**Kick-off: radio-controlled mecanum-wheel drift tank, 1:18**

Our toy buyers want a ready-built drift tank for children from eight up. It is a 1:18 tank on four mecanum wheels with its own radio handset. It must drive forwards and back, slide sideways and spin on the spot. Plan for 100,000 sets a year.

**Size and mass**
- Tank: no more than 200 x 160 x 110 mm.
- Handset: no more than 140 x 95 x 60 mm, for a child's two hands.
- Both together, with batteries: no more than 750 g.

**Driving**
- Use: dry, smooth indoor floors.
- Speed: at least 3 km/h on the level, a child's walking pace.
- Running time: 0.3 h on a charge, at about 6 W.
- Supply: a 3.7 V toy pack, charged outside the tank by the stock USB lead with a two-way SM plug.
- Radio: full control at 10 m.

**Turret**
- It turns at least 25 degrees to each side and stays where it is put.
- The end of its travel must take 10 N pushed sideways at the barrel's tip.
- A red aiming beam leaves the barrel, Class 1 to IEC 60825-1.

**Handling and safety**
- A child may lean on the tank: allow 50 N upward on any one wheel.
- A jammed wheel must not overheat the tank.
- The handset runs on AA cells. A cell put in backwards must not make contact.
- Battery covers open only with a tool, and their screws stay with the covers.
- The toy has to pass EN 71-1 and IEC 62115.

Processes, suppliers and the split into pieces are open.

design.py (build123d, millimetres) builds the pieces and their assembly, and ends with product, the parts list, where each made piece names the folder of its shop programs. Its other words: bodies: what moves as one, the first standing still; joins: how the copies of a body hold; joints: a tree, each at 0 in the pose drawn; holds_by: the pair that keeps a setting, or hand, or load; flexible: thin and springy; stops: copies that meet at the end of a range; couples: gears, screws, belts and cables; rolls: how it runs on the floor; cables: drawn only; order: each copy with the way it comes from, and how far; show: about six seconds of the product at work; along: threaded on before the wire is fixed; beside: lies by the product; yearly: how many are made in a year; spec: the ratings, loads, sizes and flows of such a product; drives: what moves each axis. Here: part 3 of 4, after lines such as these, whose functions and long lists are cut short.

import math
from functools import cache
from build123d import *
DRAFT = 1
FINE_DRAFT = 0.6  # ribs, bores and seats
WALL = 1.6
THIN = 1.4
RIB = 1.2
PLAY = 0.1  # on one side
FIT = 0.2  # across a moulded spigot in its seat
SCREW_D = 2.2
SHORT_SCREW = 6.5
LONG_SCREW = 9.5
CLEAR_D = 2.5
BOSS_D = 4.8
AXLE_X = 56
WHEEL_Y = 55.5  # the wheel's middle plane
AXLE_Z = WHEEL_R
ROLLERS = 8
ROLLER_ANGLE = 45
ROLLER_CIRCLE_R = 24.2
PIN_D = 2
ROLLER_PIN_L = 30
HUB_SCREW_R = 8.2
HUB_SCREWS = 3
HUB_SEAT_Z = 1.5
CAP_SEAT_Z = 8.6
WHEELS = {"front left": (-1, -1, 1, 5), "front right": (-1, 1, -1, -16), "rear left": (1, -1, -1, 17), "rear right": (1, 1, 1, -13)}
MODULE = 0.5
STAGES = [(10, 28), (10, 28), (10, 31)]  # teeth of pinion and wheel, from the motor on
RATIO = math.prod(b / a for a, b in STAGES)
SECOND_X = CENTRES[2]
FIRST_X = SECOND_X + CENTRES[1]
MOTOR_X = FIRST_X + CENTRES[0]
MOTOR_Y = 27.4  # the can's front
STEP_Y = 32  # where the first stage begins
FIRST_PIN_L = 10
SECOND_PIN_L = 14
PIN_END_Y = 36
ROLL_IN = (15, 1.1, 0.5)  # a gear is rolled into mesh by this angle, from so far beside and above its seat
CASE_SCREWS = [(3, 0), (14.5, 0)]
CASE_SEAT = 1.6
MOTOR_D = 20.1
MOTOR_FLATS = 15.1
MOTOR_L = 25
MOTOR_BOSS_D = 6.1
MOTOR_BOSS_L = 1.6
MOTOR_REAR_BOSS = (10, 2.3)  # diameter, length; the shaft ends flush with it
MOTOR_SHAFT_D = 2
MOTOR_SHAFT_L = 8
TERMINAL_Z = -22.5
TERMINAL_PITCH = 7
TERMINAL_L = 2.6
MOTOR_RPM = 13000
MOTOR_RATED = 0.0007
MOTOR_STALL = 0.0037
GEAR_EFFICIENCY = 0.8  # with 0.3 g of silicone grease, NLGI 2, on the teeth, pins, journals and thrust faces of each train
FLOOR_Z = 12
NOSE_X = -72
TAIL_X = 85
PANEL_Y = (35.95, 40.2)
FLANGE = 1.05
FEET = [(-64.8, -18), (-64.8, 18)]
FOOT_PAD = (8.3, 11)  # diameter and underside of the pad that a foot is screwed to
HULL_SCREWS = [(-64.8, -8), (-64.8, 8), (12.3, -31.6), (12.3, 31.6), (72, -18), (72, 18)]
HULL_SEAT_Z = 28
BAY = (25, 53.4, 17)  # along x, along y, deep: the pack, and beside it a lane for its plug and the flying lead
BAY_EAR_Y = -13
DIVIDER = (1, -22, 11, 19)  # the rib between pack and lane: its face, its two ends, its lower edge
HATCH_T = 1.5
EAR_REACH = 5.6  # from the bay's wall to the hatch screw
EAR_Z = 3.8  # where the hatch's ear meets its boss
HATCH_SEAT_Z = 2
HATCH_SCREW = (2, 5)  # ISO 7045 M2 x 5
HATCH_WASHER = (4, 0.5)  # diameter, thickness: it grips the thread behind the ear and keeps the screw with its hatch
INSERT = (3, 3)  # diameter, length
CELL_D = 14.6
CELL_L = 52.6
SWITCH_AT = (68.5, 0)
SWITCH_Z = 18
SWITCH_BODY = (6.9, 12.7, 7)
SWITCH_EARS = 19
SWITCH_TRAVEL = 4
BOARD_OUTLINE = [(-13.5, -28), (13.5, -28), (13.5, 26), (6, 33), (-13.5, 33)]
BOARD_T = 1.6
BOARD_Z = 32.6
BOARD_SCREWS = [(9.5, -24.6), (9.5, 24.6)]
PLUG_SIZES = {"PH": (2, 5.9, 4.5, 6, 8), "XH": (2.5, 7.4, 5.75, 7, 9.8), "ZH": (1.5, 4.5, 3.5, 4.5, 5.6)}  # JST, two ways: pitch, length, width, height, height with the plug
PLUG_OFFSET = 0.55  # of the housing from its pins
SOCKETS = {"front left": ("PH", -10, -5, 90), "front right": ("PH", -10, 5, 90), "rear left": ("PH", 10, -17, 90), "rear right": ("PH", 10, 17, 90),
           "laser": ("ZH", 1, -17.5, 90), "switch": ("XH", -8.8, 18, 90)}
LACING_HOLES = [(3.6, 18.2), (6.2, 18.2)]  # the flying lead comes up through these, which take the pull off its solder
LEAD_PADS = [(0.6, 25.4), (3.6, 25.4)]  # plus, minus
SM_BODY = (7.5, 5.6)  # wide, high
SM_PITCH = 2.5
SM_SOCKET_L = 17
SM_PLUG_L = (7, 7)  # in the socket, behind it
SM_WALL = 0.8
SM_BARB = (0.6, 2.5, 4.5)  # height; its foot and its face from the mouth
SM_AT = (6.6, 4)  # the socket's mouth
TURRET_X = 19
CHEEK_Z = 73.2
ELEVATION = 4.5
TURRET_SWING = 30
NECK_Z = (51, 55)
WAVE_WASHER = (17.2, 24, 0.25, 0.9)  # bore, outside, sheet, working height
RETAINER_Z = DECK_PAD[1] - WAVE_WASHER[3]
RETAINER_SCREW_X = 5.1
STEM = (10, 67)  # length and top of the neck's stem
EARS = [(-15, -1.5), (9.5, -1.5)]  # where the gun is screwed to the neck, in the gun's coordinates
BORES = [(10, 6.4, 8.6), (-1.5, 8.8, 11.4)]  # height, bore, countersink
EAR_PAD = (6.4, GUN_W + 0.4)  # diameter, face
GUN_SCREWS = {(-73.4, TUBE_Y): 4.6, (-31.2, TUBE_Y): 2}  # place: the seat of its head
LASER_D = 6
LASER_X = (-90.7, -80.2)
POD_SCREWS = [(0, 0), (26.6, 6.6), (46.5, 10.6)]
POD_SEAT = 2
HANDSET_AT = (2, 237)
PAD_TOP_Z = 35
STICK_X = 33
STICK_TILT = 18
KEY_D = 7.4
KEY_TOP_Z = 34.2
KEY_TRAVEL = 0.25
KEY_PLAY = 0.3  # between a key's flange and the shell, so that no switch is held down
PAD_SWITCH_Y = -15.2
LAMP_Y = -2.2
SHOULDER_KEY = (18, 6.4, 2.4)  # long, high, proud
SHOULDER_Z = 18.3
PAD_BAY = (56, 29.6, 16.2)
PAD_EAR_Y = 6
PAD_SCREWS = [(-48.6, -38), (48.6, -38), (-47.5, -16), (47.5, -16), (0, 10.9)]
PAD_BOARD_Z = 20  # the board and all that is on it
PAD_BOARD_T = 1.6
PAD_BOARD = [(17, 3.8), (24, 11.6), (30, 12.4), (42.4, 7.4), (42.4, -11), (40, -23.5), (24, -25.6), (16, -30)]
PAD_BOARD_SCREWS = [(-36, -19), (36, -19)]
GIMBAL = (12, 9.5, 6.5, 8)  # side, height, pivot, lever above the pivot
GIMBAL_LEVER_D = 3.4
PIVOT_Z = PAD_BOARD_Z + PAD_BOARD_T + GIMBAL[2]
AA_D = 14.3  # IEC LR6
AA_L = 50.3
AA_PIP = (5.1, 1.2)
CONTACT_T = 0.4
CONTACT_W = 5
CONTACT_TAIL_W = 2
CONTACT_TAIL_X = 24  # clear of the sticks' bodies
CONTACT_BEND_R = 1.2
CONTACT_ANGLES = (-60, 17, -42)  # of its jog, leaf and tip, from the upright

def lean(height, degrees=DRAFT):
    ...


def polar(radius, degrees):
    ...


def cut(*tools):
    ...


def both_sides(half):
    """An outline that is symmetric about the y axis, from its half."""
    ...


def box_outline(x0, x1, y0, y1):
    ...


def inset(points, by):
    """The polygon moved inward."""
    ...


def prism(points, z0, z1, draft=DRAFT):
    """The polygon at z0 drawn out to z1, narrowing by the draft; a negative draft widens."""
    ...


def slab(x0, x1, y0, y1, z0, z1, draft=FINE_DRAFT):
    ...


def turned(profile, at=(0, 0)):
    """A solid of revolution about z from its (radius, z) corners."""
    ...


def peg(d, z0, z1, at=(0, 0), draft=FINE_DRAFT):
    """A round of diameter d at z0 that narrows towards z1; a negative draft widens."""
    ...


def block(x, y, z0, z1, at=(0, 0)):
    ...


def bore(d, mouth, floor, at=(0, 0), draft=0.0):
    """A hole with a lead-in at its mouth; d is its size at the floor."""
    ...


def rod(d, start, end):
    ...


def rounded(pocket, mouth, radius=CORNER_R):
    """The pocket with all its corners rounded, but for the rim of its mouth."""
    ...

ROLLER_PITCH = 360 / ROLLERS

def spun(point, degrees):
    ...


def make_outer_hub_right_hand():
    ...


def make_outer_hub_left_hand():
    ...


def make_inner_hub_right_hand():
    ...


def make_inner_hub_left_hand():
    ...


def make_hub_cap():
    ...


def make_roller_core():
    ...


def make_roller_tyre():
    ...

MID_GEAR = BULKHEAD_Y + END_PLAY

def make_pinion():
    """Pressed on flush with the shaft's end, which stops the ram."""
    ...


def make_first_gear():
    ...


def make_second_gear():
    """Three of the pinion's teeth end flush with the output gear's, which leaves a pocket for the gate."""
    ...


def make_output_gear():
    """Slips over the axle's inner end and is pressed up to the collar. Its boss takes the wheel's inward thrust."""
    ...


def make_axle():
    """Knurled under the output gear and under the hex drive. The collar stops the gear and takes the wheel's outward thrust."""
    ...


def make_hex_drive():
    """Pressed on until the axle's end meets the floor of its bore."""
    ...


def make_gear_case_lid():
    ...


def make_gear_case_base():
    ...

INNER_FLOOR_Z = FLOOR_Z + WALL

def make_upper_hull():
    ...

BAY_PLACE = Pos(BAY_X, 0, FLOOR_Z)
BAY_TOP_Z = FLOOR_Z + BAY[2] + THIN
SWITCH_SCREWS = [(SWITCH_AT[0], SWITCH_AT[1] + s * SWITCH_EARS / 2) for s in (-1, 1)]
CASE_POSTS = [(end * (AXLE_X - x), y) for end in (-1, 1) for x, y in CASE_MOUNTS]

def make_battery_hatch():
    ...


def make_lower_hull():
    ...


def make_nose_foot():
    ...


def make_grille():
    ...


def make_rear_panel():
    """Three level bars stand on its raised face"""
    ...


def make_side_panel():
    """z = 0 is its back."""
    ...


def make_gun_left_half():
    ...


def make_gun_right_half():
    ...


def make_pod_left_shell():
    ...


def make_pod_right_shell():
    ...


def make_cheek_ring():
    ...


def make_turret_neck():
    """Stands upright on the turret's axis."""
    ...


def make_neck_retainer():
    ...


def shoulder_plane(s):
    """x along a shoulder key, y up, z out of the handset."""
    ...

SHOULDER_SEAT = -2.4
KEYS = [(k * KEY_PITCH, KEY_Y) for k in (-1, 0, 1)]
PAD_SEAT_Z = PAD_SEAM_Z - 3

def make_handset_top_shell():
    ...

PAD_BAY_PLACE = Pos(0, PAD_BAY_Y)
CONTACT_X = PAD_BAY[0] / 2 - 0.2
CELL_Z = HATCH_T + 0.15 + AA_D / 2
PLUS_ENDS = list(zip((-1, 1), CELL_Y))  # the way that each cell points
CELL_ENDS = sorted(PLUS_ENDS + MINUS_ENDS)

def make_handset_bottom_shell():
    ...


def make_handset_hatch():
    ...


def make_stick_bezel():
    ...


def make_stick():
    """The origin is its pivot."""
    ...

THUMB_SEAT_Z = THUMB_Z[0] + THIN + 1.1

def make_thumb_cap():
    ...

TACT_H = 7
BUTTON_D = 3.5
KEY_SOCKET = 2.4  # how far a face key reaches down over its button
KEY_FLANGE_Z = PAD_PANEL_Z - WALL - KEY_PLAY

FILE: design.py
def make_face_key():
    """Its socket sits on the switch's button, which keeps it upright until the shell is on."""
    r, ledge, low, socket = KEY_D / 2, PAD_BOARD_Z + PAD_BOARD_T + TACT_H, KEY_FLANGE_Z - 1, BUTTON_D / 2 + 0.03
    with BuildPart() as key:
        add(turned([(0, ledge - KEY_SOCKET), (socket + RIB, ledge - KEY_SOCKET), (socket + RIB + 0.1, low), (r + 0.9, low), (r + 0.85, KEY_FLANGE_Z), (r, KEY_FLANGE_Z),
                    (r - 0.05, KEY_TOP_Z - 0.5), (r - 0.6, KEY_TOP_Z), (0, KEY_TOP_Z)]))
        cut(bore(2 * socket, ledge - KEY_SOCKET, ledge), peg(BUTTON_D - 1, ledge, KEY_TOP_Z - THIN))
    return key.part


SIDE_BUTTON_Z = SHOULDER_SEAT - 2
SHOULDER_FLANGE_Z = SHOULDER_SEAT - KEY_PLAY


def make_shoulder_key():
    long, high, proud = SHOULDER_KEY
    back = SHOULDER_FLANGE_Z - FLANGE
    with BuildPart() as key:
        add(slab(-long / 2 - 1.4, long / 2 + 1.4, -high / 2, high / 2, back, SHOULDER_FLANGE_Z, 0))
        add(slab(-long / 2, long / 2, -high / 2, high / 2, SHOULDER_FLANGE_Z, proud - 0.8))
        add(prism(inset(box_outline(-long / 2, long / 2, -high / 2, high / 2), lean(proud - 0.8 - SHOULDER_FLANGE_Z, FINE_DRAFT)), proud - 0.8, proud, 45))
        for s in (-1, 1):
            cut(rounded(slab(s * 0.9, s * (long / 2 - THIN), RIB - high / 2, high / 2 - RIB, back, proud - THIN, DRAFT), back))
        add(slab(-0.9, 0.9, -1.2, 1.2, back, SIDE_BUTTON_Z, 3))
    return key.part


CONTACT_TAIL = PAD_BOARD_T + 1
CONTACT_ROOT = 0.5
CONTACT_TIP = 2.4
CONTACT_BENDS = [b - a for a, b in zip((0, *CONTACT_ANGLES), CONTACT_ANGLES)]


def contact_leg(rise, degrees):
    """The straight length of a leg that, with its two bends, gains this much across the upright."""
    angle = math.radians(abs(degrees))
    return (rise - CONTACT_T - (2 * CONTACT_BEND_R + CONTACT_T) * (1 - math.cos(angle))) / math.sin(angle)


# the jog reaches the bay's wall, and the leaf's crest reaches the cell
CONTACT_LEGS = [contact_leg(CONTACT_X - CONTACT_TAIL_X + CONTACT_T / 2, CONTACT_ANGLES[0]), contact_leg(CONTACT_X - AA_L / 2, CONTACT_ANGLES[1]), CONTACT_TIP]


def make_cell_contact():
    """Its shoulders, at x = 0, bear on its own pad under the board; +z points to the cell. The steep tip leads the cell in: unloaded, two tips stand 52 apart."""
    middle = CONTACT_BEND_R + CONTACT_T / 2
    with BuildPart() as contact:
        with BuildSketch(Plane.XZ):
            with BuildLine():
                edge = Line((-CONTACT_TAIL, CONTACT_T / 2), (CONTACT_ROOT, CONTACT_T / 2))
                for angle, length in zip(CONTACT_BENDS, CONTACT_LEGS):
                    edge = JernArc(edge @ 1, edge % 1, middle, angle)
                    edge = Line(edge @ 1, edge @ 1 + (edge % 1) * length)
            trace(line_width=CONTACT_T)
        extrude(amount=CONTACT_W / 2, both=True)
        for s in (-1, 1):
            cut(slab(-CONTACT_TAIL - 1, 0, s * CONTACT_TAIL_W / 2, s * CONTACT_W, -1, 1, 0))
    return contact.part


# ---- Circuit boards, bare ----

def pin_row(series):
    return [s * PLUG_SIZES[series][0] / 2 for s in (-1, 1)]


def socket_pins(name):
    series, x, y, turn = SOCKETS[name]
    return [(x + dx, y + dy) for dx, dy in (polar(step, turn) for step in pin_row(series))]


def drilled_board(outline, thickness, holes):
    with BuildPart() as board:
        with BuildSketch():
            Polygon(*outline, align=None)
            for d, places in holes:
                with Locations(places):
                    Circle(d / 2, mode=Mode.SUBTRACT)
        extrude(amount=thickness, dir=(0, 0, 1))
    return board.part


BOARD_HOLE_D = 2.4
PIN_HOLES = {"PH": 0.75, "XH": 1, "ZH": 0.73}
LACING_HOLE_D = 1.5
LEAD_HOLE_D = 1


def make_main_board():
    holes = [(BOARD_HOLE_D, BOARD_SCREWS), (LACING_HOLE_D, LACING_HOLES), (LEAD_HOLE_D, LEAD_PADS), *((PIN_HOLES[SOCKETS[name][0]], socket_pins(name)) for name in SOCKETS)]
    return drilled_board(BOARD_OUTLINE, BOARD_T, holes)


GIMBAL_PINS = [(-7.2, -2.5), (-7.2, 0), (-7.2, 2.5), (-2.5, -7.2), (0, -7.2), (2.5, -7.2)]  # two potentiometers
GIMBAL_LEGS = [(5.6, 0), (0, 5.6)]
GIMBAL_TURNS = {-1: 0, 1: 90}
SLIDER_PINS = [(-2, 0), (0, 0), (2, 0)]
SLIDER_LEGS = [(-4.1, 0), (4.1, 0)]
LAMP_PINS = [(-1.27, 0), (1.27, 0)]
CONTACT_HOLE_D = 2.2
CONTACT_PLACES = [(s * CONTACT_TAIL_X, y) for s, y in CELL_ENDS]


def gimbal_holes(s, pins):
    return [(s * STICK_X + x, y) for x, y in (spun(pin, GIMBAL_TURNS[s]) for pin in pins)]


def make_handset_board():
    sticks = [at for s in (-1, 1) for at in gimbal_holes(s, GIMBAL_PINS + GIMBAL_LEGS)]
    holes = [(BOARD_HOLE_D, PAD_BOARD_SCREWS), (CONTACT_HOLE_D, CONTACT_PLACES), (1.5, [(x, PAD_SWITCH_Y) for x, _ in SLIDER_LEGS]),
             (0.9, [*sticks, *((x, PAD_SWITCH_Y) for x, _ in SLIDER_PINS), *((x, LAMP_Y) for x, _ in LAMP_PINS)])]
    return drilled_board(both_sides(PAD_BOARD), PAD_BOARD_T, holes)


# ---- Bought parts ----

def make_screw(length):
    """TAPPING 2.2, pan head with cross recess."""
    r = SCREW_D / 2
    with BuildPart() as screw:
        add(turned([(0, -length), (0.2, -length), (r, 1.76 - length), (r, 0), (2.1, 0), (2.1, 1.06), (1.4, 1.83), (0, 1.83)]))
        cut(block(2.2, 0.5, 0.85, 2), block(0.5, 2.2, 0.85, 2))
    return screw.part


def make_hatch_screw():
    """ISO 7045, pan head with cross recess."""
    r, length = HATCH_SCREW[0] / 2, HATCH_SCREW[1]
    with BuildPart() as screw:
        add(turned([(0, -length), (r - 0.25, -length), (r, 0.25 - length), (r, 0), (2, 0), (2, 0.7), (1.2, 1.6), (0, 1.6)]))
        cut(block(2, 0.5, 0.7, 2), block(0.5, 2, 0.7, 2))
    return screw.part


def make_threaded_ring(d, length):
    """The insert or the retaining washer, from z = 0 down."""
    with BuildPart() as ring:
        with BuildSketch():
            Circle(d / 2)
            Circle(HATCH_SCREW[0] / 2, mode=Mode.SUBTRACT)
        extrude(amount=-length)
    return ring.part


def make_pin(length):
    """ISO 2338, 2 mm."""
    with BuildPart() as pin:
        Cylinder(PIN_D / 2, length, align=(Align.CENTER, Align.CENTER, Align.MIN))
        chamfer(pin.edges().filter_by(GeomType.CIRCLE), 0.2)
    return pin.part


def make_motor_can():
    """Its front lies on z = 0; the terminals stand out of the flat at +x."""
    with BuildPart() as motor:
        with BuildSketch():
            Circle(MOTOR_D / 2)
            Rectangle(MOTOR_FLATS, MOTOR_D + 1, mode=Mode.INTERSECT)
        extrude(amount=-MOTOR_L)
        fillet(motor.faces().sort_by(Axis.Z)[-1].edges(), 0.9)
        add([peg(MOTOR_BOSS_D, 0, MOTOR_BOSS_L, draft=0), peg(MOTOR_REAR_BOSS[0], -MOTOR_L, -MOTOR_L - MOTOR_REAR_BOSS[1], draft=0)])
        cut(peg(MOTOR_SHAFT_D + 0.04, -2.6, MOTOR_BOSS_L, draft=0))
        for s in (-1, 1):
            add(block(TERMINAL_L, 0.4, TERMINAL_Z - 1, TERMINAL_Z + 1, ((MOTOR_FLATS + TERMINAL_L) / 2, s * TERMINAL_PITCH / 2)))
    return motor.part


def make_motor_shaft():
    with BuildPart() as shaft:
        add(peg(MOTOR_SHAFT_D, -2.5, MOTOR_SHAFT_L, draft=0))
        chamfer(shaft.edges().group_by(Axis.Z)[-1], 0.2)
    return shaft.part


def make_motor_capacitor():
    """Soldered between the terminals, in the motor's coordinates."""
    x, reach = MOTOR_FLATS / 2 + 1.5, TERMINAL_PITCH / 2 - 0.2
    with BuildPart() as capacitor:
        add([rod(3.6, (x - 0.9, 0, TERMINAL_Z), (x + 0.9, 0, TERMINAL_Z)), rod(0.5, (x, -reach, TERMINAL_Z), (x, reach, TERMINAL_Z))])
    return capacitor.part


def make_battery():
    with BuildPart() as pack:
        Cylinder(CELL_D / 2, CELL_L)
        chamfer(pack.edges().filter_by(GeomType.CIRCLE), 0.6)
    return pack.part


def make_laser():
    with BuildPart() as laser:
        add(peg(LASER_D, *LASER_X, draft=0))
        cut(peg(3, LASER_X[0], LASER_X[0] + 1, draft=20))
    return laser.part


def make_wave_washer():
    inner, outer, sheet, high = WAVE_WASHER
    wave = (high - sheet) / 2
    rims = [Edge.make_spline([(*polar(d / 2, a), wave + wave * math.cos(math.radians(3 * a))) for a in range(0, 360, 10)], periodic=True) for d in (inner, outer)]
    with BuildPart() as washer:
        extrude(Face.make_surface_from_curves(*rims), amount=sheet, dir=(0, 0, 1))
    return washer.part


def make_socket(series):
    """JST top-entry header; the slot keys the plug."""
    _, long, wide, high, _ = PLUG_SIZES[series]
    with BuildPart() as socket:
        with Locations((0, -PLUG_OFFSET)):
            add(block(long, wide, 0, high))
            cut(block(long - 1.2, wide - 1.2, 1.5, high), block(1.6, 1, 1.5, high, (0, wide / 2 - 0.4)))
        add([block(0.5, 0.5, -3.2, 0, (x, 0)) for x in pin_row(series)])
    return socket.part


def make_plug(series):
    _, long, wide, high, top = PLUG_SIZES[series]
    with BuildPart() as plug:
        with Locations((0, -PLUG_OFFSET)):
            add([block(long - 1.18, wide - 1.18, 1.5, high + 0.1), block(1.4, 0.8, 2, high + 0.1, (0, wide / 2 - 0.4)), block(long, wide, high + 0.1, top)])
    return plug.part


def make_battery_socket():
    """JST SMR-02V. It lies on z = 0 with its mouth at y = 0, open to +y."""
    (wide, high), (barb, foot, face) = SM_BODY, SM_BARB
    with BuildPart() as socket:
        add(slab(-wide / 2, wide / 2, -SM_SOCKET_L, 0, 0, high, 0))
        add(Plane.YZ * prism([(-foot, high), (0.2 - face, high + barb), (-face, high + barb), (-face, high)], -RIB, RIB, 0))
        cut(slab(SM_WALL - wide / 2, wide / 2 - SM_WALL, -SM_PLUG_L[0], 0, SM_WALL, high - SM_WALL, 0))
    return socket.part


def make_battery_plug():
    """JST SMP-02V. A thumb on the tail of its latch lifts the hook off the socket's barb."""
    (wide, high), (nose, back), (barb, _, face), skin = SM_BODY, SM_PLUG_L, SM_BARB, SM_WALL + 0.04
    arm, tip = high + barb + FIT, -face - 2
    latch = [(1, high), (2, high), (2, arm), (back, arm + 0.6), (back, arm + 1.6), (2, arm + SM_WALL), (tip, arm + SM_WALL), (tip, arm), (-face - 0.6, high + 0.04),
             (-face - 0.04, high + 0.04), (-face - 0.04, arm), (1, arm)]
    with BuildPart() as plug:
        add([slab(skin - wide / 2, wide / 2 - skin, -nose, 0, skin, high - skin, 0), slab(-wide / 2, wide / 2, 0, back, 0, high, 0), Plane.YZ * prism(latch, -2, 2, 0)])
    return plug.part


def make_power_switch_body():
    """Its face lies on z = 0 and looks down."""
    wide, long, high = SWITCH_BODY
    with BuildPart() as body:
        add([block(wide, long, 0, high), block(BOSS_D, SWITCH_EARS + 4.4, 1.5, 2)])
        cut(block(3.2, 4 + SWITCH_TRAVEL, 0, 1.5))
        for s in (-1, 1):
            cut(peg(CLEAR_D, 1, 3, (0, s * SWITCH_EARS / 2), 0))
        for k in (-1, 0, 1):
            add(block(1.6, 0.5, high, high + 2.6, (0, 4.7 * k)))
    return body.part


def make_power_switch_lever():
    with BuildPart() as lever:
        add(block(3, 4, FLOOR_Z - 1 - SWITCH_Z, 1.45, (0, SWITCH_TRAVEL / 2)))
    return lever.part


def make_cell():
    r, pip, shoulder = AA_D / 2, AA_PIP[0] / 2, AA_L - AA_PIP[1]
    with BuildPart() as cell:
        add(turned([(0, 0), (r - 0.4, 0), (r, 0.5), (r, shoulder - 0.5), (r - 0.4, shoulder), (pip, shoulder), (pip, AA_L), (0, AA_L)]))
    return cell.part


def make_gimbal_body():
    side, high, pivot, _ = GIMBAL
    r, tilt = GIMBAL_LEVER_D / 2, math.radians(STICK_TILT)
    with BuildPart() as body:
        add([block(side, side, 0, high), block(2.2, 8, 0.5, 9, (-side / 2 - 1.1, 0)), block(8, 2.2, 0.5, 9, (0, -side / 2 - 1.1))])
        add([block(0.5, 0.5, -3, 0.6, at) for at in GIMBAL_PINS + GIMBAL_LEGS])
        with Locations((0, 0, pivot)):
            Sphere(2.65, mode=Mode.SUBTRACT)
            cut(peg(2 * r / math.cos(tilt), 0, high - pivot, draft=-STICK_TILT))
    return body.part


def make_gimbal_lever():
    with BuildPart() as lever:
        Sphere(2.6)
        add(peg(GIMBAL_LEVER_D, 0, GIMBAL[3], draft=0))
    return lever.part


def make_tact_body():
    with BuildPart() as body:
        add([block(6, 6, 0, 3.5), *(block(9, 0.7, 0, 0.3, (0, s * 2.25)) for s in (-1, 1))])
        cut(peg(BUTTON_D + FIT, 2.7 - KEY_TRAVEL, 3.5, draft=0))
    return body.part


def make_tact_button():
    with BuildPart() as button:
        add(peg(BUTTON_D, 2.7, TACT_H, draft=0))
    return button.part


def make_side_switch_body():
    """In a shoulder key's coordinates; it hangs under the board."""
    top, front = PAD_BOARD_Z - SHOULDER_Z, SIDE_BUTTON_Z - 0.9
    with BuildPart() as body:
        add(block(4.5, 2 * top, front - 2.6, front))
        cut(block(2.1, 1.3, front - 0.6 - KEY_TRAVEL, front))
    return body.part


def make_side_switch_button():
    with BuildPart() as button:
        add(block(2, 1.2, SIDE_BUTTON_Z - 1.5, SIDE_BUTTON_Z))
    return button.part


def make_slider_body():
    with BuildPart() as body:
        add([block(8.6, 4.4, 0, 4.5), *(block(0.6, 0.4, -3.2, 0, at) for at in SLIDER_PINS), *(block(0.3, 1.1, -3, 0, at) for at in SLIDER_LEGS)])
        cut(block(4, 1.7, 3.5, 4.5))
    return body.part


def make_slider_lever():
    with BuildPart() as lever:
        add(block(2, 1.5, 3.55, 12.5, (1, 0)))
    return lever.part

def make_lamp():
    """3 mm lamp on full-length leads."""
    foot = PAD_TOP_Z - 4.6 - PAD_BOARD_Z - PAD_BOARD_T
    with BuildPart() as lamp:
        add([peg(3.8, foot, foot + 1, draft=0), peg(3, foot + 1, foot + 3.7, draft=0), *(block(0.5, 0.5, -3, foot, at) for at in LAMP_PINS)])
        with Locations((0, 0, foot + 3.7)):
            Sphere(1.5)
    return lamp.part


# ---- Where the pieces stand ----

def outboard(side):
    """Turns z to point out of the tank's left (-1) or right (1) side."""
    return Rot(-90 * side, 0, 0)


def case_place(end):
    return Pos(end * AXLE_X, 0, AXLE_Z) * Rot(0, 0, 90 + 90 * end)


def shaft_place(wheel, x):
    end, side, _, _ = WHEELS[wheel]
    return case_place(end) * Pos(x, 0, 0) * outboard(-end * side)


def axle_place(wheel):
    end, side, _, angle = WHEELS[wheel]
    return Pos(end * AXLE_X, 0, AXLE_Z) * outboard(side) * Rot(0, 0, angle)


def wheel_place(wheel):
    return axle_place(wheel) * Pos(0, 0, WHEEL_Y)


def roller_place(wheel, k):
    return wheel_place(wheel) * Rot(0, 0, k * ROLLER_PITCH) * Pos(ROLLER_CIRCLE_R, 0, 0) * Rot(-ROLLER_ANGLE * WHEELS[wheel][2], 0, 0)


def motor_place(wheel):
    return shaft_place(wheel, MOTOR_X) * Pos(0, 0, MOTOR_Y)


def socket_place(name):
    _, x, y, turn = SOCKETS[name]
    return Pos(x, y, BOARD_Z + BOARD_T) * Rot(0, 0, turn)


def gun_place(side):
    return Pos(TURRET_X, 0, CHEEK_Z) * Rot(0, ELEVATION, 0) * outboard(side)


def side_panel_place(side):
    return Rot(0, 0, 90 + 90 * side) * Pos(0, -PANEL_Y[0], 0) * Rot(90, 0, 0)


def contact_place(s, y):
    return HANDSET * Plane((s * (CONTACT_TAIL_X + CONTACT_T / 2), y, PAD_BOARD_Z), x_dir=(0, 0, -1), z_dir=(-s, 0, 0)).location


FLIP = Rot(180, 0, 0)
TURRET = Pos(TURRET_X, 0)
HANDSET = Pos(*HANDSET_AT)
ON_PAD_BOARD = HANDSET * Pos(0, 0, PAD_BOARD_Z + PAD_BOARD_T)
SWITCH_PLACE = Pos(*SWITCH_AT, SWITCH_Z)
BATTERY_PLACE = Pos(DIVIDER[0] - CELL_D / 2 - PLAY, 0, FLOOR_Z + HATCH_T + CELL_D / 2 + 0.05) * Rot(90, 0, 0)
SM_PLACE = Pos(*SM_AT, FLOOR_Z + HATCH_T + 0.02)
HATCH_EARS = [BAY_PLACE * Pos(BAY[0] / 2 + EAR_REACH, BAY_EAR_Y), HANDSET * PAD_BAY_PLACE * Pos(PAD_BAY[0] / 2 + EAR_REACH, PAD_EAR_Y)]
GUN_SCREW_PLACES = [gun_place(1) * Pos(x, -y, seat) for (x, y), seat in GUN_SCREWS.items()]
SIDES = (-1, 1)
ALL_ROLLERS = [(wheel, k) for wheel in WHEELS for k in range(ROLLERS)]
RIGHT_HAND = [wheel for wheel in WHEELS if WHEELS[wheel][2] > 0]
LEFT_HAND = [wheel for wheel in WHEELS if WHEELS[wheel][2] < 0]
SERIES = {series: [name for name in SOCKETS if SOCKETS[name][0] == series] for series in PLUG_SIZES}

# Each group of screws with the places of its heads
SHORT_SCREWS = {
    **{f"{wheel} hub": [wheel_place(wheel) * Pos(*polar(HUB_SCREW_R, 360 * k / HUB_SCREWS), HUB_SEAT_Z) for k in range(HUB_SCREWS)] for wheel in WHEELS},
    **{f"case {end}": [case_place(end) * Pos(*at, CASE_SEAT) for at in CASE_SCREWS] for end in SIDES},
    "switch": [Pos(*at, SWITCH_Z + 2) for at in SWITCH_SCREWS],
    "board": [Pos(*at, BOARD_Z + BOARD_T) for at in BOARD_SCREWS],
    "gun": GUN_SCREW_PLACES[1:],
    **{f"yoke {s}": [gun_place(s) * Pos(x, -s * y, EAR_PAD[1]) for x, y in EARS] for s in SIDES},
    "retainer": [TURRET * Pos(s * RETAINER_SCREW_X, 0, RETAINER_Z - WALL) * FLIP for s in SIDES],
    "feet": [Pos(*at, FOOT_PAD[1] - THIN) * FLIP for at in FEET],
    "handset board": [ON_PAD_BOARD * Pos(*at) for at in PAD_BOARD_SCREWS],
    "handset shells": [HANDSET * Pos(*at, PAD_SEAT_Z) * FLIP for at in PAD_SCREWS],
    "handset thumbs": [HANDSET * Pos(s * STICK_X, 0, THUMB_SEAT_Z) for s in SIDES],
}
LONG_SCREWS = {
    **{f"{wheel} centre": [wheel_place(wheel) * Pos(0, 0, CAP_SEAT_Z)] for wheel in WHEELS},
    "case mounts": [Pos(*at, AXLE_Z + CASE_SEAT) for at in CASE_POSTS],
    "hull": [Pos(*at, HULL_SEAT_Z) * FLIP for at in HULL_SCREWS],
    "muzzle": GUN_SCREW_PLACES[:1],
    "pod": [gun_place(1) * Pos(x, -y, POD_SEAT) for x, y in POD_SCREWS],
}

if __name__ == "__main__":
    side_panel, nose_foot, case_base, case_lid = make_side_panel(), make_nose_foot(), make_gear_case_base(), make_gear_case_lid()
    motor_can, motor_shaft, capacitor = make_motor_can(), make_motor_shaft(), make_motor_capacitor()
    pinion, first_gear, second_gear, output_gear = make_pinion(), make_first_gear(), make_second_gear(), make_output_gear()
    first_pin, second_pin, roller_pin = make_pin(FIRST_PIN_L), make_pin(SECOND_PIN_L), make_pin(ROLLER_PIN_L)
    axle, hex_drive, hub_cap, roller_core, roller_tyre = make_axle(), make_hex_drive(), make_hub_cap(), make_roller_core(), make_roller_tyre()
    outer_right, outer_left = make_outer_hub_right_hand(), make_outer_hub_left_hand()
    inner_right, inner_left = make_inner_hub_right_hand(), make_inner_hub_left_hand()
    small_socket, small_plug, large_socket, large_plug = make_socket("PH"), make_plug("PH"), make_socket("XH"), make_plug("XH")
    cheek_ring, short_screw, long_screw = make_cheek_ring(), make_screw(SHORT_SCREW), make_screw(LONG_SCREW)
    hatch_screw, hatch_washer, hatch_insert = make_hatch_screw(), make_threaded_ring(*HATCH_WASHER), make_threaded_ring(*INSERT)
    bezel, stick, thumb_cap, gimbal_body, gimbal_lever = make_stick_bezel(), make_stick(), make_thumb_cap(), make_gimbal_body(), make_gimbal_lever()
    face_key, tact_body, tact_button, contact, cell = make_face_key(), make_tact_body(), make_tact_button(), make_cell_contact(), make_cell()
    shoulder_key, side_switch_body, side_switch_button = make_shoulder_key(), make_side_switch_body(), make_side_switch_button()
    assembly = Compound(children=[
        Location() * make_lower_hull(),  # Lower hull-1
        Location() * make_upper_hull(),  # Upper hull-1
        Plane((NOSE_X, 0, 0), x_dir=(0, -1, 0), z_dir=(-1, 0, 0)).location * make_grille(),  # Grille-1
        Plane((TAIL_X, 0, 0), x_dir=(0, 1, 0), z_dir=(1, 0, 0)).location * make_rear_panel(),  # Rear panel-1
        *[side_panel_place(s) * side_panel for s in SIDES],  # Side panel
        *[Pos(*at) * nose_foot for at in FEET],  # Nose foot
        BAY_PLACE * make_battery_hatch(),  # Battery hatch-1
        BATTERY_PLACE * make_battery(),  # Battery-1
        SM_PLACE * make_battery_socket(),  # Battery socket-1
        SM_PLACE * make_battery_plug(),  # Battery plug-1
        SWITCH_PLACE * make_power_switch_body(),  # Power switch body-1
        SWITCH_PLACE * make_power_switch_lever(),  # Power switch lever-1
        Pos(0, 0, BOARD_Z) * make_main_board(),  # Main board-1
        *[socket_place(name) * small_socket for name in SERIES["PH"]],  # Lead socket
        *[socket_place(name) * small_plug for name in SERIES["PH"]],  # Lead plug
        *[socket_place(name) * large_socket for name in SERIES["XH"]],  # Power socket
        *[socket_place(name) * large_plug for name in SERIES["XH"]],  # Power plug
        socket_place("laser") * make_socket("ZH"),  # Laser socket-1
        socket_place("laser") * make_plug("ZH"),  # Laser plug-1
        *[case_place(end) * FLIP * case_base for end in SIDES],  # Gear case base
        *[case_place(end) * case_lid for end in SIDES],  # Gear case lid
        *[motor_place(w) * motor_can for w in WHEELS],  # Motor can
        *[motor_place(w) * motor_shaft for w in WHEELS],  # Motor shaft
        *[motor_place(w) * capacitor for w in WHEELS],  # Motor capacitor
        *[shaft_place(w, MOTOR_X) * pinion for w in WHEELS],  # Pinion
        *[shaft_place(w, FIRST_X) * first_gear for w in WHEELS],  # First gear
        *[shaft_place(w, SECOND_X) * second_gear for w in WHEELS],  # Second gear
        *[shaft_place(w, 0) * output_gear for w in WHEELS],  # Output gear
        *[shaft_place(w, FIRST_X) * Pos(0, 0, PIN_END_Y - FIRST_PIN_L) * first_pin for w in WHEELS],  # First pin
        *[shaft_place(w, SECOND_X) * Pos(0, 0, PIN_END_Y - SECOND_PIN_L) * second_pin for w in WHEELS],  # Second pin
        *[axle_place(w) * axle for w in WHEELS],  # Axle
        *[axle_place(w) * hex_drive for w in WHEELS],  # Hex drive
        *[wheel_place(w) * outer_right for w in RIGHT_HAND],  # Outer hub right hand
        *[wheel_place(w) * outer_left for w in LEFT_HAND],  # Outer hub left hand
        *[wheel_place(w) * FLIP * inner_right for w in RIGHT_HAND],  # Inner hub right hand
        *[wheel_place(w) * FLIP * inner_left for w in LEFT_HAND],  # Inner hub left hand
        *[wheel_place(w) * hub_cap for w in WHEELS],  # Hub cap
        *[roller_place(w, k) * roller_core for w, k in ALL_ROLLERS],  # Roller core
        *[roller_place(w, k) * roller_tyre for w, k in ALL_ROLLERS],  # Roller tyre
        *[roller_place(w, k) * Pos(0, 0, -ROLLER_PIN_L / 2) * roller_pin for w, k in ALL_ROLLERS],  # Roller pin
        TURRET * make_turret_neck(),  # Turret neck-1
        TURRET * Pos(0, 0, RETAINER_Z) * make_wave_washer(),  # Wave washer-1
        TURRET * make_neck_retainer(),  # Neck retainer-1
        gun_place(-1) * make_pod_left_shell(),  # Pod left shell-1
        gun_place(1) * make_pod_right_shell(),  # Pod right shell-1
        gun_place(-1) * make_gun_left_half(),  # Gun left half-1
        gun_place(1) * make_gun_right_half(),  # Gun right half-1
        *[gun_place(s) * Rot(0, 0, 90 + 90 * s) * cheek_ring for s in SIDES],  # Cheek ring
        gun_place(-1) * Pos(0, BORES[1][0]) * Rot(0, 90, 0) * make_laser(),  # Laser-1
        HANDSET * make_handset_bottom_shell(),  # Handset bottom shell-1
        HANDSET * make_handset_top_shell(),  # Handset top shell-1
        HANDSET * PAD_BAY_PLACE * make_handset_hatch(),  # Handset hatch-1
        HANDSET * Pos(0, 0, PAD_BOARD_Z) * make_handset_board(),  # Handset board-1
        *[contact_place(s, y) * contact for s, y in CELL_ENDS],  # Cell contact
        *[HANDSET * Pos(-s * AA_L / 2, y, CELL_Z) * Rot(0, 90 * s, 0) * cell for s, y in PLUS_ENDS],  # AA cell
        *[ON_PAD_BOARD * Pos(s * STICK_X, 0) * Rot(0, 0, GIMBAL_TURNS[s]) * gimbal_body for s in SIDES],  # Gimbal body
        *[HANDSET * Pos(s * STICK_X, 0, PIVOT_Z) * gimbal_lever for s in SIDES],  # Gimbal lever
        *[HANDSET * Pos(s * STICK_X, 0, PIVOT_Z) * stick for s in SIDES],  # Stick
        *[HANDSET * Pos(s * STICK_X, 0) * thumb_cap for s in SIDES],  # Thumb cap
        *[HANDSET * Pos(s * STICK_X, 0) * bezel for s in SIDES],  # Stick bezel
        *[HANDSET * Pos(*at) * face_key for at in KEYS],  # Face key
        *[ON_PAD_BOARD * Pos(*at) * Rot(0, 0, 90) * tact_body for at in KEYS],  # Key switch body
        *[ON_PAD_BOARD * Pos(*at) * tact_button for at in KEYS],  # Key switch button
        *[HANDSET * shoulder_plane(s).location * shoulder_key for s in SIDES],  # Shoulder key
        *[HANDSET * shoulder_plane(s).location * side_switch_body for s in SIDES],  # Side switch body
        *[HANDSET * shoulder_plane(s).location * side_switch_button for s in SIDES],  # Side switch button
        ON_PAD_BOARD * Pos(0, PAD_SWITCH_Y) * make_slider_body(),  # Handset switch body-1
        ON_PAD_BOARD * Pos(0, PAD_SWITCH_Y) * make_slider_lever(),  # Handset switch lever-1
        ON_PAD_BOARD * Pos(0, LAMP_Y) * make_lamp(),  # Pilot lamp-1
        *[place * short_screw for places in SHORT_SCREWS.values() for place in places],  # Short screw
        *[place * long_screw for places in LONG_SCREWS.values() for place in places],  # Long screw
        *[ear * Pos(0, 0, HATCH_SEAT_Z) * FLIP * hatch_screw for ear in HATCH_EARS],  # Hatch screw
        *[ear * Pos(0, 0, EAR_Z) * hatch_washer for ear in HATCH_EARS],  # Hatch washer
        *[ear * Pos(0, 0, EAR_Z) * FLIP * hatch_insert for ear in HATCH_EARS],  # Hatch insert
    ])


# ---- The product ----

YELLOW = "#f2d478 plastic"
BLACK = "#232426 plastic"
WHITE = "#ecebe4 plastic"
YEARLY = 100000
PLUG_NAMES = {"PH": "Lead", "XH": "Power", "ZH": "Laser"}
WHEEL_NUMBERS = {wheel: n for n, wheel in enumerate(WHEELS, 1)}
UP, DOWN = [0, 0, 1], [0, 0, -1]


def made(names, material, finish, **more):
    return {name: {"folder": name.lower().replace(" ", "_"), "material": material, "finish": finish, **more} for name in names}


def unit(bought, **parts):
    return {name.replace("_", " "): {"bought": bought, "material": material, "finish": finish, "grams": grams} for name, (material, finish, grams) in parts.items()}


def copies(name, count):
    return [f"{name}-{n}" for n in range(1, count + 1)]


def screws(group):
    name, table = ("Short screw", SHORT_SCREWS) if group in SHORT_SCREWS else ("Long screw", LONG_SCREWS)
    owners = [key for key, places in table.items() for _ in places]
    return [f"{name}-{n}" for n, key in enumerate(owners, 1) if key == group]


def hub(half, wheel):
    hand, wheels = ("right", RIGHT_HAND) if wheel in RIGHT_HAND else ("left", LEFT_HAND)
    return f"{half} hub {hand} hand-{wheels.index(wheel) + 1}"


def roller(piece, wheel, k):
    return f"Roller {piece}-{ALL_ROLLERS.index((wheel, k)) + 1}"


def connector(part, name):
    series = SOCKETS[name][0]
    return f"{PLUG_NAMES[series]} {part}-{SERIES[series].index(name) + 1}"


def spot(place, *point):
    return [round(v, 3) for v in (place * Pos(*point or (0, 0, 0))).position]


def way(place, *direction):
    return [round(v, 5) for v in (place * Pos(*direction or UP)).position - place.position]


def put(what, source=None, travel=30, **more):
    return {"put": [what] if isinstance(what, str) else what, **({"from": source, "travel": travel} if source else {}), **more}


def group(name, *steps):
    return {"group": name, "steps": list(steps)}


def hinge(name, on, place, axis=None, **more):
    return {"name": name, "type": "hinge", "on": on, "moves": name, "at": spot(place), "axis": axis or way(place), **more}


def slide(name, on, place, axis, travel, **more):
    return {"name": name, "type": "slide", "on": on, "moves": name, "at": spot(place), "axis": axis, "range": [0, travel], **more}


def wheel_bodies(wheel):
    n = WHEEL_NUMBERS[wheel]
    return {f"{wheel} wheel": [f"Axle-{n}", f"Output gear-{n}", f"Hex drive-{n}", hub("Inner", wheel), hub("Outer", wheel), f"Hub cap-{n}",
                               *screws(f"{wheel} hub"), *screws(f"{wheel} centre"), *(roller("pin", wheel, k) for k in range(ROLLERS))],
            f"{wheel} second gear": [f"Second gear-{n}"], f"{wheel} first gear": [f"First gear-{n}"], f"{wheel} rotor": [f"Motor shaft-{n}", f"Pinion-{n}"],
            **{f"{wheel} roller {k + 1}": [roller("core", wheel, k), roller("tyre", wheel, k)] for k in range(ROLLERS)}}


def wheel_joints(wheel):
    shafts = [("wheel", 0, WHEEL_Y), ("second gear", SECOND_X, MID_GEAR), ("first gear", FIRST_X, STEP_Y), ("rotor", MOTOR_X, STEP_Y)]
    return [*(hinge(f"{wheel} {name}", "hull", shaft_place(wheel, x) * Pos(0, 0, y), [0, -1, 0]) for name, x, y in shafts),
            *(hinge(f"{wheel} roller {k + 1}", f"{wheel} wheel", roller_place(wheel, k)) for k in range(ROLLERS))]


def wheel_couples(wheel):
    n, bodies, gears = WHEEL_NUMBERS[wheel], ["rotor", "first gear", "second gear", "wheel"], ["Pinion", "First gear", "Second gear", "Output gear"]
    return [{"follows": f"{wheel} {bodies[k]}", "drive": f"{wheel} {bodies[k + 1]}", "ratio": -STAGES[k][1] / STAGES[k][0], "between": [f"{gears[k]}-{n}", f"{gears[k + 1]}-{n}"]}
            for k in (2, 1, 0)]


def wheel_steps(wheel):
    out = way(wheel_place(wheel))
    rollers = [group(f"{wheel} roller {k + 1}", *(put(roller(piece, wheel, k), way(roller_place(wheel, k))) for piece in ("core", "tyre", "pin"))) for k in range(ROLLERS)]
    seated = [put(f"@{wheel} roller {k + 1}", way(roller_place(wheel, k))) for k in range(ROLLERS)]  # each along its pin, which its seat then grips
    return [*rollers, group(f"{wheel} wheel", put(hub("Inner", wheel)), *seated, put(hub("Outer", wheel), out), put(screws(f"{wheel} hub"), out)),
            put(f"@{wheel} wheel", out), put(f"Hub cap-{WHEEL_NUMBERS[wheel]}", out), put(screws(f"{wheel} centre"), out)]


def rolled_in(wheel, name, x, teeth):
    """A shaft is set down beside its seat, pushed into mesh with the gear that is there, and rolled down into the seat."""
    case, (angle, aside, above) = case_place(WHEELS[wheel][0]), ROLL_IN
    return put(f"@{wheel} {name}", path=[way(case, -aside, 0, above), [0, 0, 30]], turn={"at": spot(case, x + MODULE * teeth / 2, 0, 0), "axis": way(case, *RIGHT), "angle": angle})


def train_steps(wheel):
    """The groups of one train that are built aside, and the steps that lay them into the greased base one by one."""
    n, out, inward = WHEEL_NUMBERS[wheel], way(wheel_place(wheel)), way(wheel_place(wheel), *DOWN)
    groups = [group(f"{wheel} motor", put([f"Motor can-{n}", f"Motor shaft-{n}"]), put(f"Pinion-{n}", out), put(f"Motor capacitor-{n}", way(motor_place(wheel), 1, 0, 0))),
              group(f"{wheel} first gear", put(f"First gear-{n}"), put(f"First pin-{n}", out)),
              group(f"{wheel} second gear", put(f"Second gear-{n}"), put(f"Second pin-{n}", inward)),
              group(f"{wheel} axle", put(f"Axle-{n}"), put(f"Output gear-{n}", inward), put(f"Hex drive-{n}", out))]
    shafts = zip(("first gear", "second gear", "axle"), (FIRST_X, SECOND_X, 0), STAGES)
    return groups, [put(f"@{wheel} motor", UP), *(rolled_in(wheel, name, x, teeth) for name, x, (_, teeth) in shafts)]


def case_steps(n, end):
    (left_groups, left), (right_groups, right) = (train_steps(wheel) for wheel in WHEELS if WHEELS[wheel][0] == end)
    return [*left_groups, *right_groups,
            group(f"drive {n}", put(f"Gear case base-{n}"), *left, *right, put(f"Gear case lid-{n}", UP), put(screws(f"case {end}"), UP)), put(f"@drive {n}", UP, 40)]


def hatch_steps(name, n, place, size):
    """The hatch swings shut on its tongues, with the washer in its ear; the screw forms its thread in the washer and stays with the hatch from then on."""
    swing = {"at": spot(place, -size[0] / 2 - THIN, 0, WALL), "axis": [0, 1, 0], "angle": 12}
    return [group(f"hatch {n}", put(name), put(f"Hatch washer-{n}", UP)), put(f"@hatch {n}", path=[[2.1, 0, -0.5], [0, 0, -15]], turn=swing), put(f"Hatch screw-{n}", DOWN)]


def cable(d, colour, *points):
    return {"d": d, "finish": f"{colour} plastic", "through": [list(p) if isinstance(p[0], str) else ["hull", *p] for p in points]}


def plug_top(name, pin):
    return [*sorted(socket_pins(name), key=lambda p: abs(p[1]))[pin], BOARD_Z + BOARD_T + PLUG_SIZES[SOCKETS[name][0]][4]]


def motor_leads(wheel):
    end, side, _, _ = WHEELS[wheel]
    x, y = end * (AXLE_X - MOTOR_X - MOTOR_FLATS / 2 - TERMINAL_L + 0.2), side * (MOTOR_Y + TERMINAL_Z)
    upper, lower, near, far = AXLE_Z + TERMINAL_PITCH / 2, AXLE_Z - TERMINAL_PITCH / 2, plug_top(wheel, 0), plug_top(wheel, 1)
    arch = [end * 16.5, near[1], near[2]], [end * 16.5, far[1] + side * 1.8 * (end < 0), far[2]]
    start = [([x, y, upper], UP)] if end < 0 else [([x, y + side, upper], [0, side, 0])]
    return [cable(LEAD_D, "red", *start, (arch[0], UP), (near, DOWN)), cable(LEAD_D, "black", ([x, y + side * 0.6, lower], [0, side, 0.25]), (arch[1], UP), (far, DOWN))]


def switch_lead(pin):
    """From a terminal under the rear gear case, up beside the board and across it into the plug."""
    (x, y), top, end = SWITCH_AT, SWITCH_Z + SWITCH_BODY[2] + 1.8, plug_top("switch", pin)
    lane, aside, low, across, arch = 1.4 * pin - 0.7, 1.4 * pin - 3.8, INNER_FLOOR_Z + 2.6, BOARD_Z + 5.4, 3 * POWER_LEAD_D
    back = math.sqrt((2 * arch) ** 2 - (end[0] - aside) ** 2)
    return cable(POWER_LEAD_D, "red", ([x - 0.8, y + 4.7 * pin, top], FORWARD), ([x - 5.6, lane + 2 * pin, top - 5], DOWN), ([x - 11, lane, low], FORWARD), ([20.6, lane, low], FORWARD),
                 ([15.3, lane, low + 5.4], UP), ([15.3, lane, across - 4.6], UP), ([10.6, lane, across], FORWARD), ([4.6, lane + 0.4, across], [-1, 0.2, 0]), ([aside, end[1] - back - 5, across], RIGHT),
                 ([aside, end[1] - back, end[2]], UP), ([(end[0] + aside) / 2, end[1] - back / 2, end[2] + arch], [end[0] - aside, back, 0]), (end, DOWN))


def pack_lead(pin):
    """From the pack's protection board to its plug."""
    (x, _, z), across = spot(BATTERY_PLACE), SM_PITCH * (pin - 0.5)
    root = polar(CELL_D / 2, 12 - 24 * pin)
    return cable(POWER_LEAD_D, ("red", "black")[pin], ([x + root[0], CELL_L / 2 - 3, z + root[1]], [1, -0.3, -0.1]), (spot(SM_PLACE, across, SM_PLUG_L[1], SM_BODY[1] / 2), LEFT))


def flying_lead(pin):
    """50 long and folded over its socket, so that the plug comes 30 out of the bay with the pack. It is laced through the board and soldered to it."""
    start, hole, pad = spot(SM_PLACE, SM_PITCH * (pin - 0.5), -SM_SOCKET_L, SM_BODY[1] / 2), LACING_HOLES[pin], LEAD_PADS[pin]
    (x, y, z), fold, top = start, BAY_TOP_Z - 5.4, BOARD_Z + BOARD_T
    crest, onward = [(a + b) / 2 for a, b in zip(hole, pad)], [b - a for a, b in zip(hole, pad)]
    return cable(POWER_LEAD_D, ("red", "black")[pin], (start, LEFT), ([x, y - (fold - z) / 2, (z + fold) / 2], UP), ([x, y, fold], RIGHT), ([hole[0], hole[1] - 4.4, fold], RIGHT),
                 ([*hole, fold + 4.4], UP), ([*hole, top], UP), ([*crest, top + 3.9], [*onward, 0]), ([*pad, top], DOWN))


def laser_lead(pin):
    """Through gun and neck, then in a loop over the board that lets the turret swing and the deck lift off."""
    gun, y = gun_place(-1), pin - 0.5
    inside = [((LASER_X[1], BORES[1][0]), (1, 0)), ((-66, -6), (1, 0)), ((-31, -4.2), (1, 0.1)), ((-15, 2.4), (1, 0)), ((-5, -2.8), (0.8, -0.6))]
    neck = [[TURRET_X - 0.6, y, STEM[1] - 1.5], [TURRET_X - 1.8, y, RETAINER_Z - 1.6]]
    return cable(LASER_LEAD_D, ("red", "black")[pin], *(("turret", spot(gun, *at, -y), way(gun, *heading, 0)) for at, heading in inside), *(("turret", at, DOWN) for at in neck),
                 ([12, 1 + y, 40.6], [-1, 0.3, 0]), ([0, 7 + y, 41.4], [-1, 0, 0]), ([-4.6 - y, 0, 40], LEFT), ([-6.4 - y, -16, 40], [0, -1, 0.2]),
                 ([-3, -19.7 + 2 * y, 45], [0.8, 0.4, 0.4]), (plug_top("laser", 1 - pin), DOWN))


LEAD_D = 0.9
POWER_LEAD_D = 1.2
LASER_LEAD_D = 0.8
LEFT, RIGHT, FORWARD = [0, -1, 0], [0, 1, 0], [-1, 0, 0]
STICKS = {"left stick": 1, "right stick": 2}
FACE_KEYS = {"left key": 1, "show key": 2, "right key": 3}
SHOULDER_KEYS = {"left shoulder key": 1, "right shoulder key": 2}
TURRET_PIECES = ["Turret neck-1", "Neck retainer-1", "Pod left shell-1", "Pod right shell-1", "Gun left half-1", "Gun right half-1", *copies("Cheek ring", 2), "Laser-1",
                 *screws("gun"), *screws("muzzle"), *screws("yoke -1"), *screws("yoke 1"), *screws("pod"), *screws("retainer")]
HANDSET_BODIES = {**{name: [f"Gimbal lever-{n}", f"Stick-{n}", f"Thumb cap-{n}", screws("handset thumbs")[n - 1]] for name, n in STICKS.items()},
                  **{name: [f"Face key-{n}", f"Key switch button-{n}"] for name, n in FACE_KEYS.items()},
                  **{name: [f"Shoulder key-{n}", f"Side switch button-{n}"] for name, n in SHOULDER_KEYS.items()}, "handset switch": ["Handset switch lever-1"]}
ON_HANDSET_BOARD = [*copies("Gimbal body", 2), *copies("Key switch body", 3), *copies("Side switch body", 2), "Handset switch body-1", "Pilot lamp-1", *copies("Cell contact", 4)]


def spun_rollers(degrees):
    return {f"{wheel} roller {k + 1}": degrees for wheel, k in ALL_ROLLERS}


product = {
    "name": "RC mecanum-wheel drift tank",
    "yearly": YEARLY,
    "pieces": {
        **made(["Lower hull", "Upper hull", "Battery hatch", "Pod left shell", "Pod right shell"], "ABS", YELLOW),
        **made(["Grille", "Rear panel", "Side panel", "Nose foot", "Outer hub right hand", "Outer hub left hand", "Inner hub right hand", "Inner hub left hand", "Hub cap",
                "Turret neck", "Gun left half", "Gun right half", "Cheek ring", "Handset top shell", "Handset bottom shell", "Handset hatch", "Stick", "Thumb cap", "Face key", "Shoulder key"], "ABS", BLACK),
        **made(["Stick bezel"], "ABS", WHITE),
        **made(["Roller tyre"], "TPE", "#f2d478 rubber"),
        **made(["Gear case base", "Gear case lid", "Pinion", "First gear", "Second gear", "Output gear", "Neck retainer"], "acetal (POM)", WHITE),
        **made(["Hex drive", "Roller core"], "acetal (POM)", BLACK),
        **made(["Axle"], "cold-heading steel C10C", "nickel"),
        **made(["Cell contact"], "phosphor bronze", "nickel", flexible=True),
        **made(["Main board", "Handset board"], "FR4", "green plastic"),
        "Short screw": {"bought": f"TAPPING {SCREW_D}x{SHORT_SCREW}"},
        "Long screw": {"bought": f"TAPPING {SCREW_D}x{LONG_SCREW}"},
        "Hatch screw": {"bought": f"ISO7045 M{HATCH_SCREW[0]}x{HATCH_SCREW[1]}"},
        "Hatch insert": {"bought": f"INSERT M{HATCH_SCREW[0]}x{INSERT[1]}"},
        "Hatch washer": {"bought": "nylon retaining washer for M2 screws, 1.7 x 4 x 0.5", "material": "PA6", "finish": WHITE, "grams": 0.01,
                         "threads": [{"male": False, "d": HATCH_SCREW[0], "pitch": 0.4, "from": [0, 0, 0], "to": [0, 0, -HATCH_WASHER[1]]}]},
        "First pin": {"bought": f"ISO2338 {PIN_D}x{FIRST_PIN_L}"},
        "Second pin": {"bought": f"ISO2338 {PIN_D}x{SECOND_PIN_L}"},
        "Roller pin": {"bought": f"ISO2338 {PIN_D}x{ROLLER_PIN_L}"},
        "AA cell": {"bought": "CELL AA"},
        "Wave washer": {"bought": "wave spring washer 17 x 24 x 0.25, three waves, 1.4 high when free, 30 N at 0.9", "material": "spring steel", "finish": "blackened steel", "grams": 0.43, "flexible": True},
        **unit("brushed DC motor, size 130, 3.7 V, 13000 rpm, 1.6 A stalled, shaft 2 x 8 and flush behind, side terminals", Motor_can=("steel", "zinc steel", 16.6), Motor_shaft=("steel", "steel", 0.3)),
        **unit("ceramic disc capacitor 100 nF 50 V", Motor_capacitor=("ceramic", "#c8822a plastic", 0.1)),
        **unit("Li-ion battery pack 14500, 3.7 V 500 mAh 15C, with protection board, thermistor and leads", Battery=("steel", "#2f6fc0 plastic", 19)),
        **unit("panel slide switch with ears, SPDT, 6 A 12 V", Power_switch_body=("steel", "zinc steel", 1.8), Power_switch_lever=("PA6", BLACK, 0.1)),
        **unit("laser module 6 x 10.5, 650 nm, class 1, 3 V 20 mA", Laser=("brass", "brass", 1.5)),
        **unit("JST PH header B2B-PH-K, 2 A", Lead_socket=("PA6", WHITE, 0.12)),
        **unit("JST PH plug PHR-2 with crimp contacts, 2 A", Lead_plug=("PA6", WHITE, 0.14)),
        **unit("JST XH header B2B-XH-A, 3 A", Power_socket=("PA6", WHITE, 0.2)),
        **unit("JST XH plug XHP-2 with crimp contacts, 3 A", Power_plug=("PA6", WHITE, 0.28)),
        **unit("JST ZH header B2B-ZR, 1 A", Laser_socket=("PA6", WHITE, 0.07)),
        **unit("JST ZH plug ZHR-2 with crimp contacts, 1 A", Laser_plug=("PA6", WHITE, 0.06)),
        **unit("JST SM receptacle SMR-02V-B with crimp pins, 3 A", Battery_socket=("PA6", BLACK, 0.6)),
        **unit("JST SM latching plug SMP-02V-BC with crimp contacts, 3 A", Battery_plug=("PA6", BLACK, 0.5)),
        **unit("two-axis thumb joystick 12 x 12, 2 x 10 k potentiometers, spring centred", Gimbal_body=("PA6", "zinc steel", 3.6), Gimbal_lever=("acetal (POM)", WHITE, 0.2)),
        **unit("tactile switch 6 x 6 x 7, surface mount, 1.6 N", Key_switch_body=("PA6", BLACK, 0.25), Key_switch_button=("PA6", BLACK, 0.06)),
        **unit("side-push tactile switch 4.5 x 3.4, surface mount, 1.6 N", Side_switch_body=("PA6", "zinc steel", 0.08), Side_switch_button=("PA6", BLACK, 0.01)),
        **unit("slide switch SS-12D07, 8.6 x 4.4, SPDT, three pins at 2.0 and two frame legs, 0.3 A, 8 mm lever", Handset_switch_body=("steel", "zinc steel", 0.4), Handset_switch_lever=("PA6", BLACK, 0.03)),
        **unit("red LED 3 mm on 12 mm leads, 2 V 5 mA", Pilot_lamp=("acrylic", "#c0281e plastic", 0.12)),
    },
    "bodies": {"hull": ["Lower hull-1"], **{name: members for wheel in WHEELS for name, members in wheel_bodies(wheel).items()}, "turret": TURRET_PIECES,
               "power switch": ["Power switch lever-1"], **HANDSET_BODIES},
    "joins": [
        *([f"{a}-{n}", f"{b}-{n}", how] for n in WHEEL_NUMBERS.values()
          for a, b, how in (("Pinion", "Motor shaft", "press"), ("Output gear", "Axle", "press"), ("Hex drive", "Axle", "press"), ("Motor capacitor", "Motor can", "solder"))),
        *([roller("tyre", *which), roller("core", *which), "overmould"] for which in ALL_ROLLERS),
        *([connector("socket", name), "Main board-1", "solder"] for name in SOCKETS),
        *([connector("plug", name), connector("socket", name), "press"] for name in SOCKETS),  # a friction lock that pulls apart by hand
        ["Battery plug-1", "Battery socket-1", "snap"],
        ["Hatch insert-1", "Lower hull-1", "press"], ["Hatch insert-2", "Handset bottom shell-1", "press"],  # set hot
        ["Cheek ring-1", "Pod left shell-1", "glue"], ["Cheek ring-2", "Pod right shell-1", "glue"],
        *([part, "Handset board-1", "solder"] for part in ON_HANDSET_BOARD),
        *([f"Stick-{n}", f"Gimbal lever-{n}", "press"] for n in STICKS.values()),  # its dome is also captive under the bezel
        *([f"Stick bezel-{n}", "Handset top shell-1", "glue"] for n in STICKS.values()),
    ],
    "joints": [
        *(joint for wheel in WHEELS for joint in wheel_joints(wheel)),
        hinge("turret", "hull", TURRET * Pos(0, 0, NECK_Z[0]), range=[-TURRET_SWING, TURRET_SWING], holds_by=["Wave washer-1", "Neck retainer-1"]),
        slide("power switch", "hull", SWITCH_PLACE, LEFT, SWITCH_TRAVEL),
        *({"name": name, "type": "ball", "on": "hull", "moves": name, "at": spot(HANDSET, SIDES[n - 1] * STICK_X, 0, PIVOT_Z), "axis": UP,
           "range": [-STICK_TILT, STICK_TILT], "holds_by": [f"Gimbal body-{n}", f"Gimbal lever-{n}"]} for name, n in STICKS.items()),
        *(slide(name, "hull", HANDSET * Pos(*KEYS[n - 1], KEY_FLANGE_Z), DOWN, KEY_TRAVEL, holds_by=[f"Key switch body-{n}", f"Key switch button-{n}"]) for name, n in FACE_KEYS.items()),
        *(slide(name, "hull", HANDSET * shoulder_plane(SIDES[n - 1]).location, way(shoulder_plane(SIDES[n - 1]).location, *DOWN), KEY_TRAVEL) for name, n in SHOULDER_KEYS.items()),
        slide("handset switch", "hull", ON_PAD_BOARD * Pos(0, PAD_SWITCH_Y, 4), [-1, 0, 0], 2),
    ],
    "stops": [{"joint": "turret", "at": s * TURRET_SWING, "between": ["Neck retainer-1", "Upper hull-1"]} for s in SIDES],
    "couples": [couple for wheel in WHEELS for couple in wheel_couples(wheel)],
    "drives": [{"joint": f"{wheel} wheel", "by": [f"Motor can-{n}", f"Motor shaft-{n}"], "rated": round(MOTOR_RATED * RATIO * GEAR_EFFICIENCY, 4),
                "peak": round(MOTOR_STALL * RATIO * GEAR_EFFICIENCY, 4), "speed": round(6 * MOTOR_RPM / RATIO)} for wheel, n in WHEEL_NUMBERS.items()],
    "rolls": {"along": [-1, 0, 0], "wheels": [[f"{wheel} wheel", *(roller("tyre", wheel, k) for k in range(ROLLERS))] for wheel in WHEELS]},
    "beside": ["Handset bottom shell-1"],

    # Tank: Li-ion pack 3.7 V, 7.5 A at most, through its SM plug (3 A), the power switch and its plug (3 A) and the resettable fuse F1 (holds 2 A) to the motor rail; 1.6 A running.
    #   U1 reads the pack's current at the shunt R3 and holds it to 2.5 A by pulse width. It brakes before it reverses, and stops all motors after 1 s at that limit.
    #   With pack (0.3 ohm), F1 and R3 (0.1 ohm) the motor rail then stays at 2.7 V on a pack of 3.7 V, and at 2.4 V on one of 3.4 V.
    #   Motors (2.3 ohm): one bridge each, U5 to U8 (1.8 A, 0.3 ohm), through a resettable fuse of its own, F5 to F8 (holds 0.5 A, trips at 1 A; a jammed motor draws 1.1 to 1.3 A),
    #   with a red and a black lead to its PH plug.
    #   3.0 V rail, 50 mA: the step-up U3 makes 3.3 V from as little as 1.5 V on the motor rail, and U2 regulates that. It feeds the radio controller U1, the bridges' logic
    #   and, through Q1, the laser, whose two leads pass the neck to a ZH plug. The power switch cuts all drives.
    #   The pack is charged outside the tank, by the stock USB lead for 3.7 V packs with an SM plug (4.2 V, 0.25 A) that is packed with it
    #   The pack's thermistor is on its protection board, which cuts charge and discharge at 60 C.
    # Handset, one rail: two AA cells, 3 V, 30 mA, through the four contacts and its slide switch; sticks, keys and lamp are on its board.
    "cables": [*(lead for wheel in WHEELS for lead in motor_leads(wheel)), *(lead(pin) for lead in (pack_lead, flying_lead, switch_lead, laser_lead) for pin in (0, 1))],
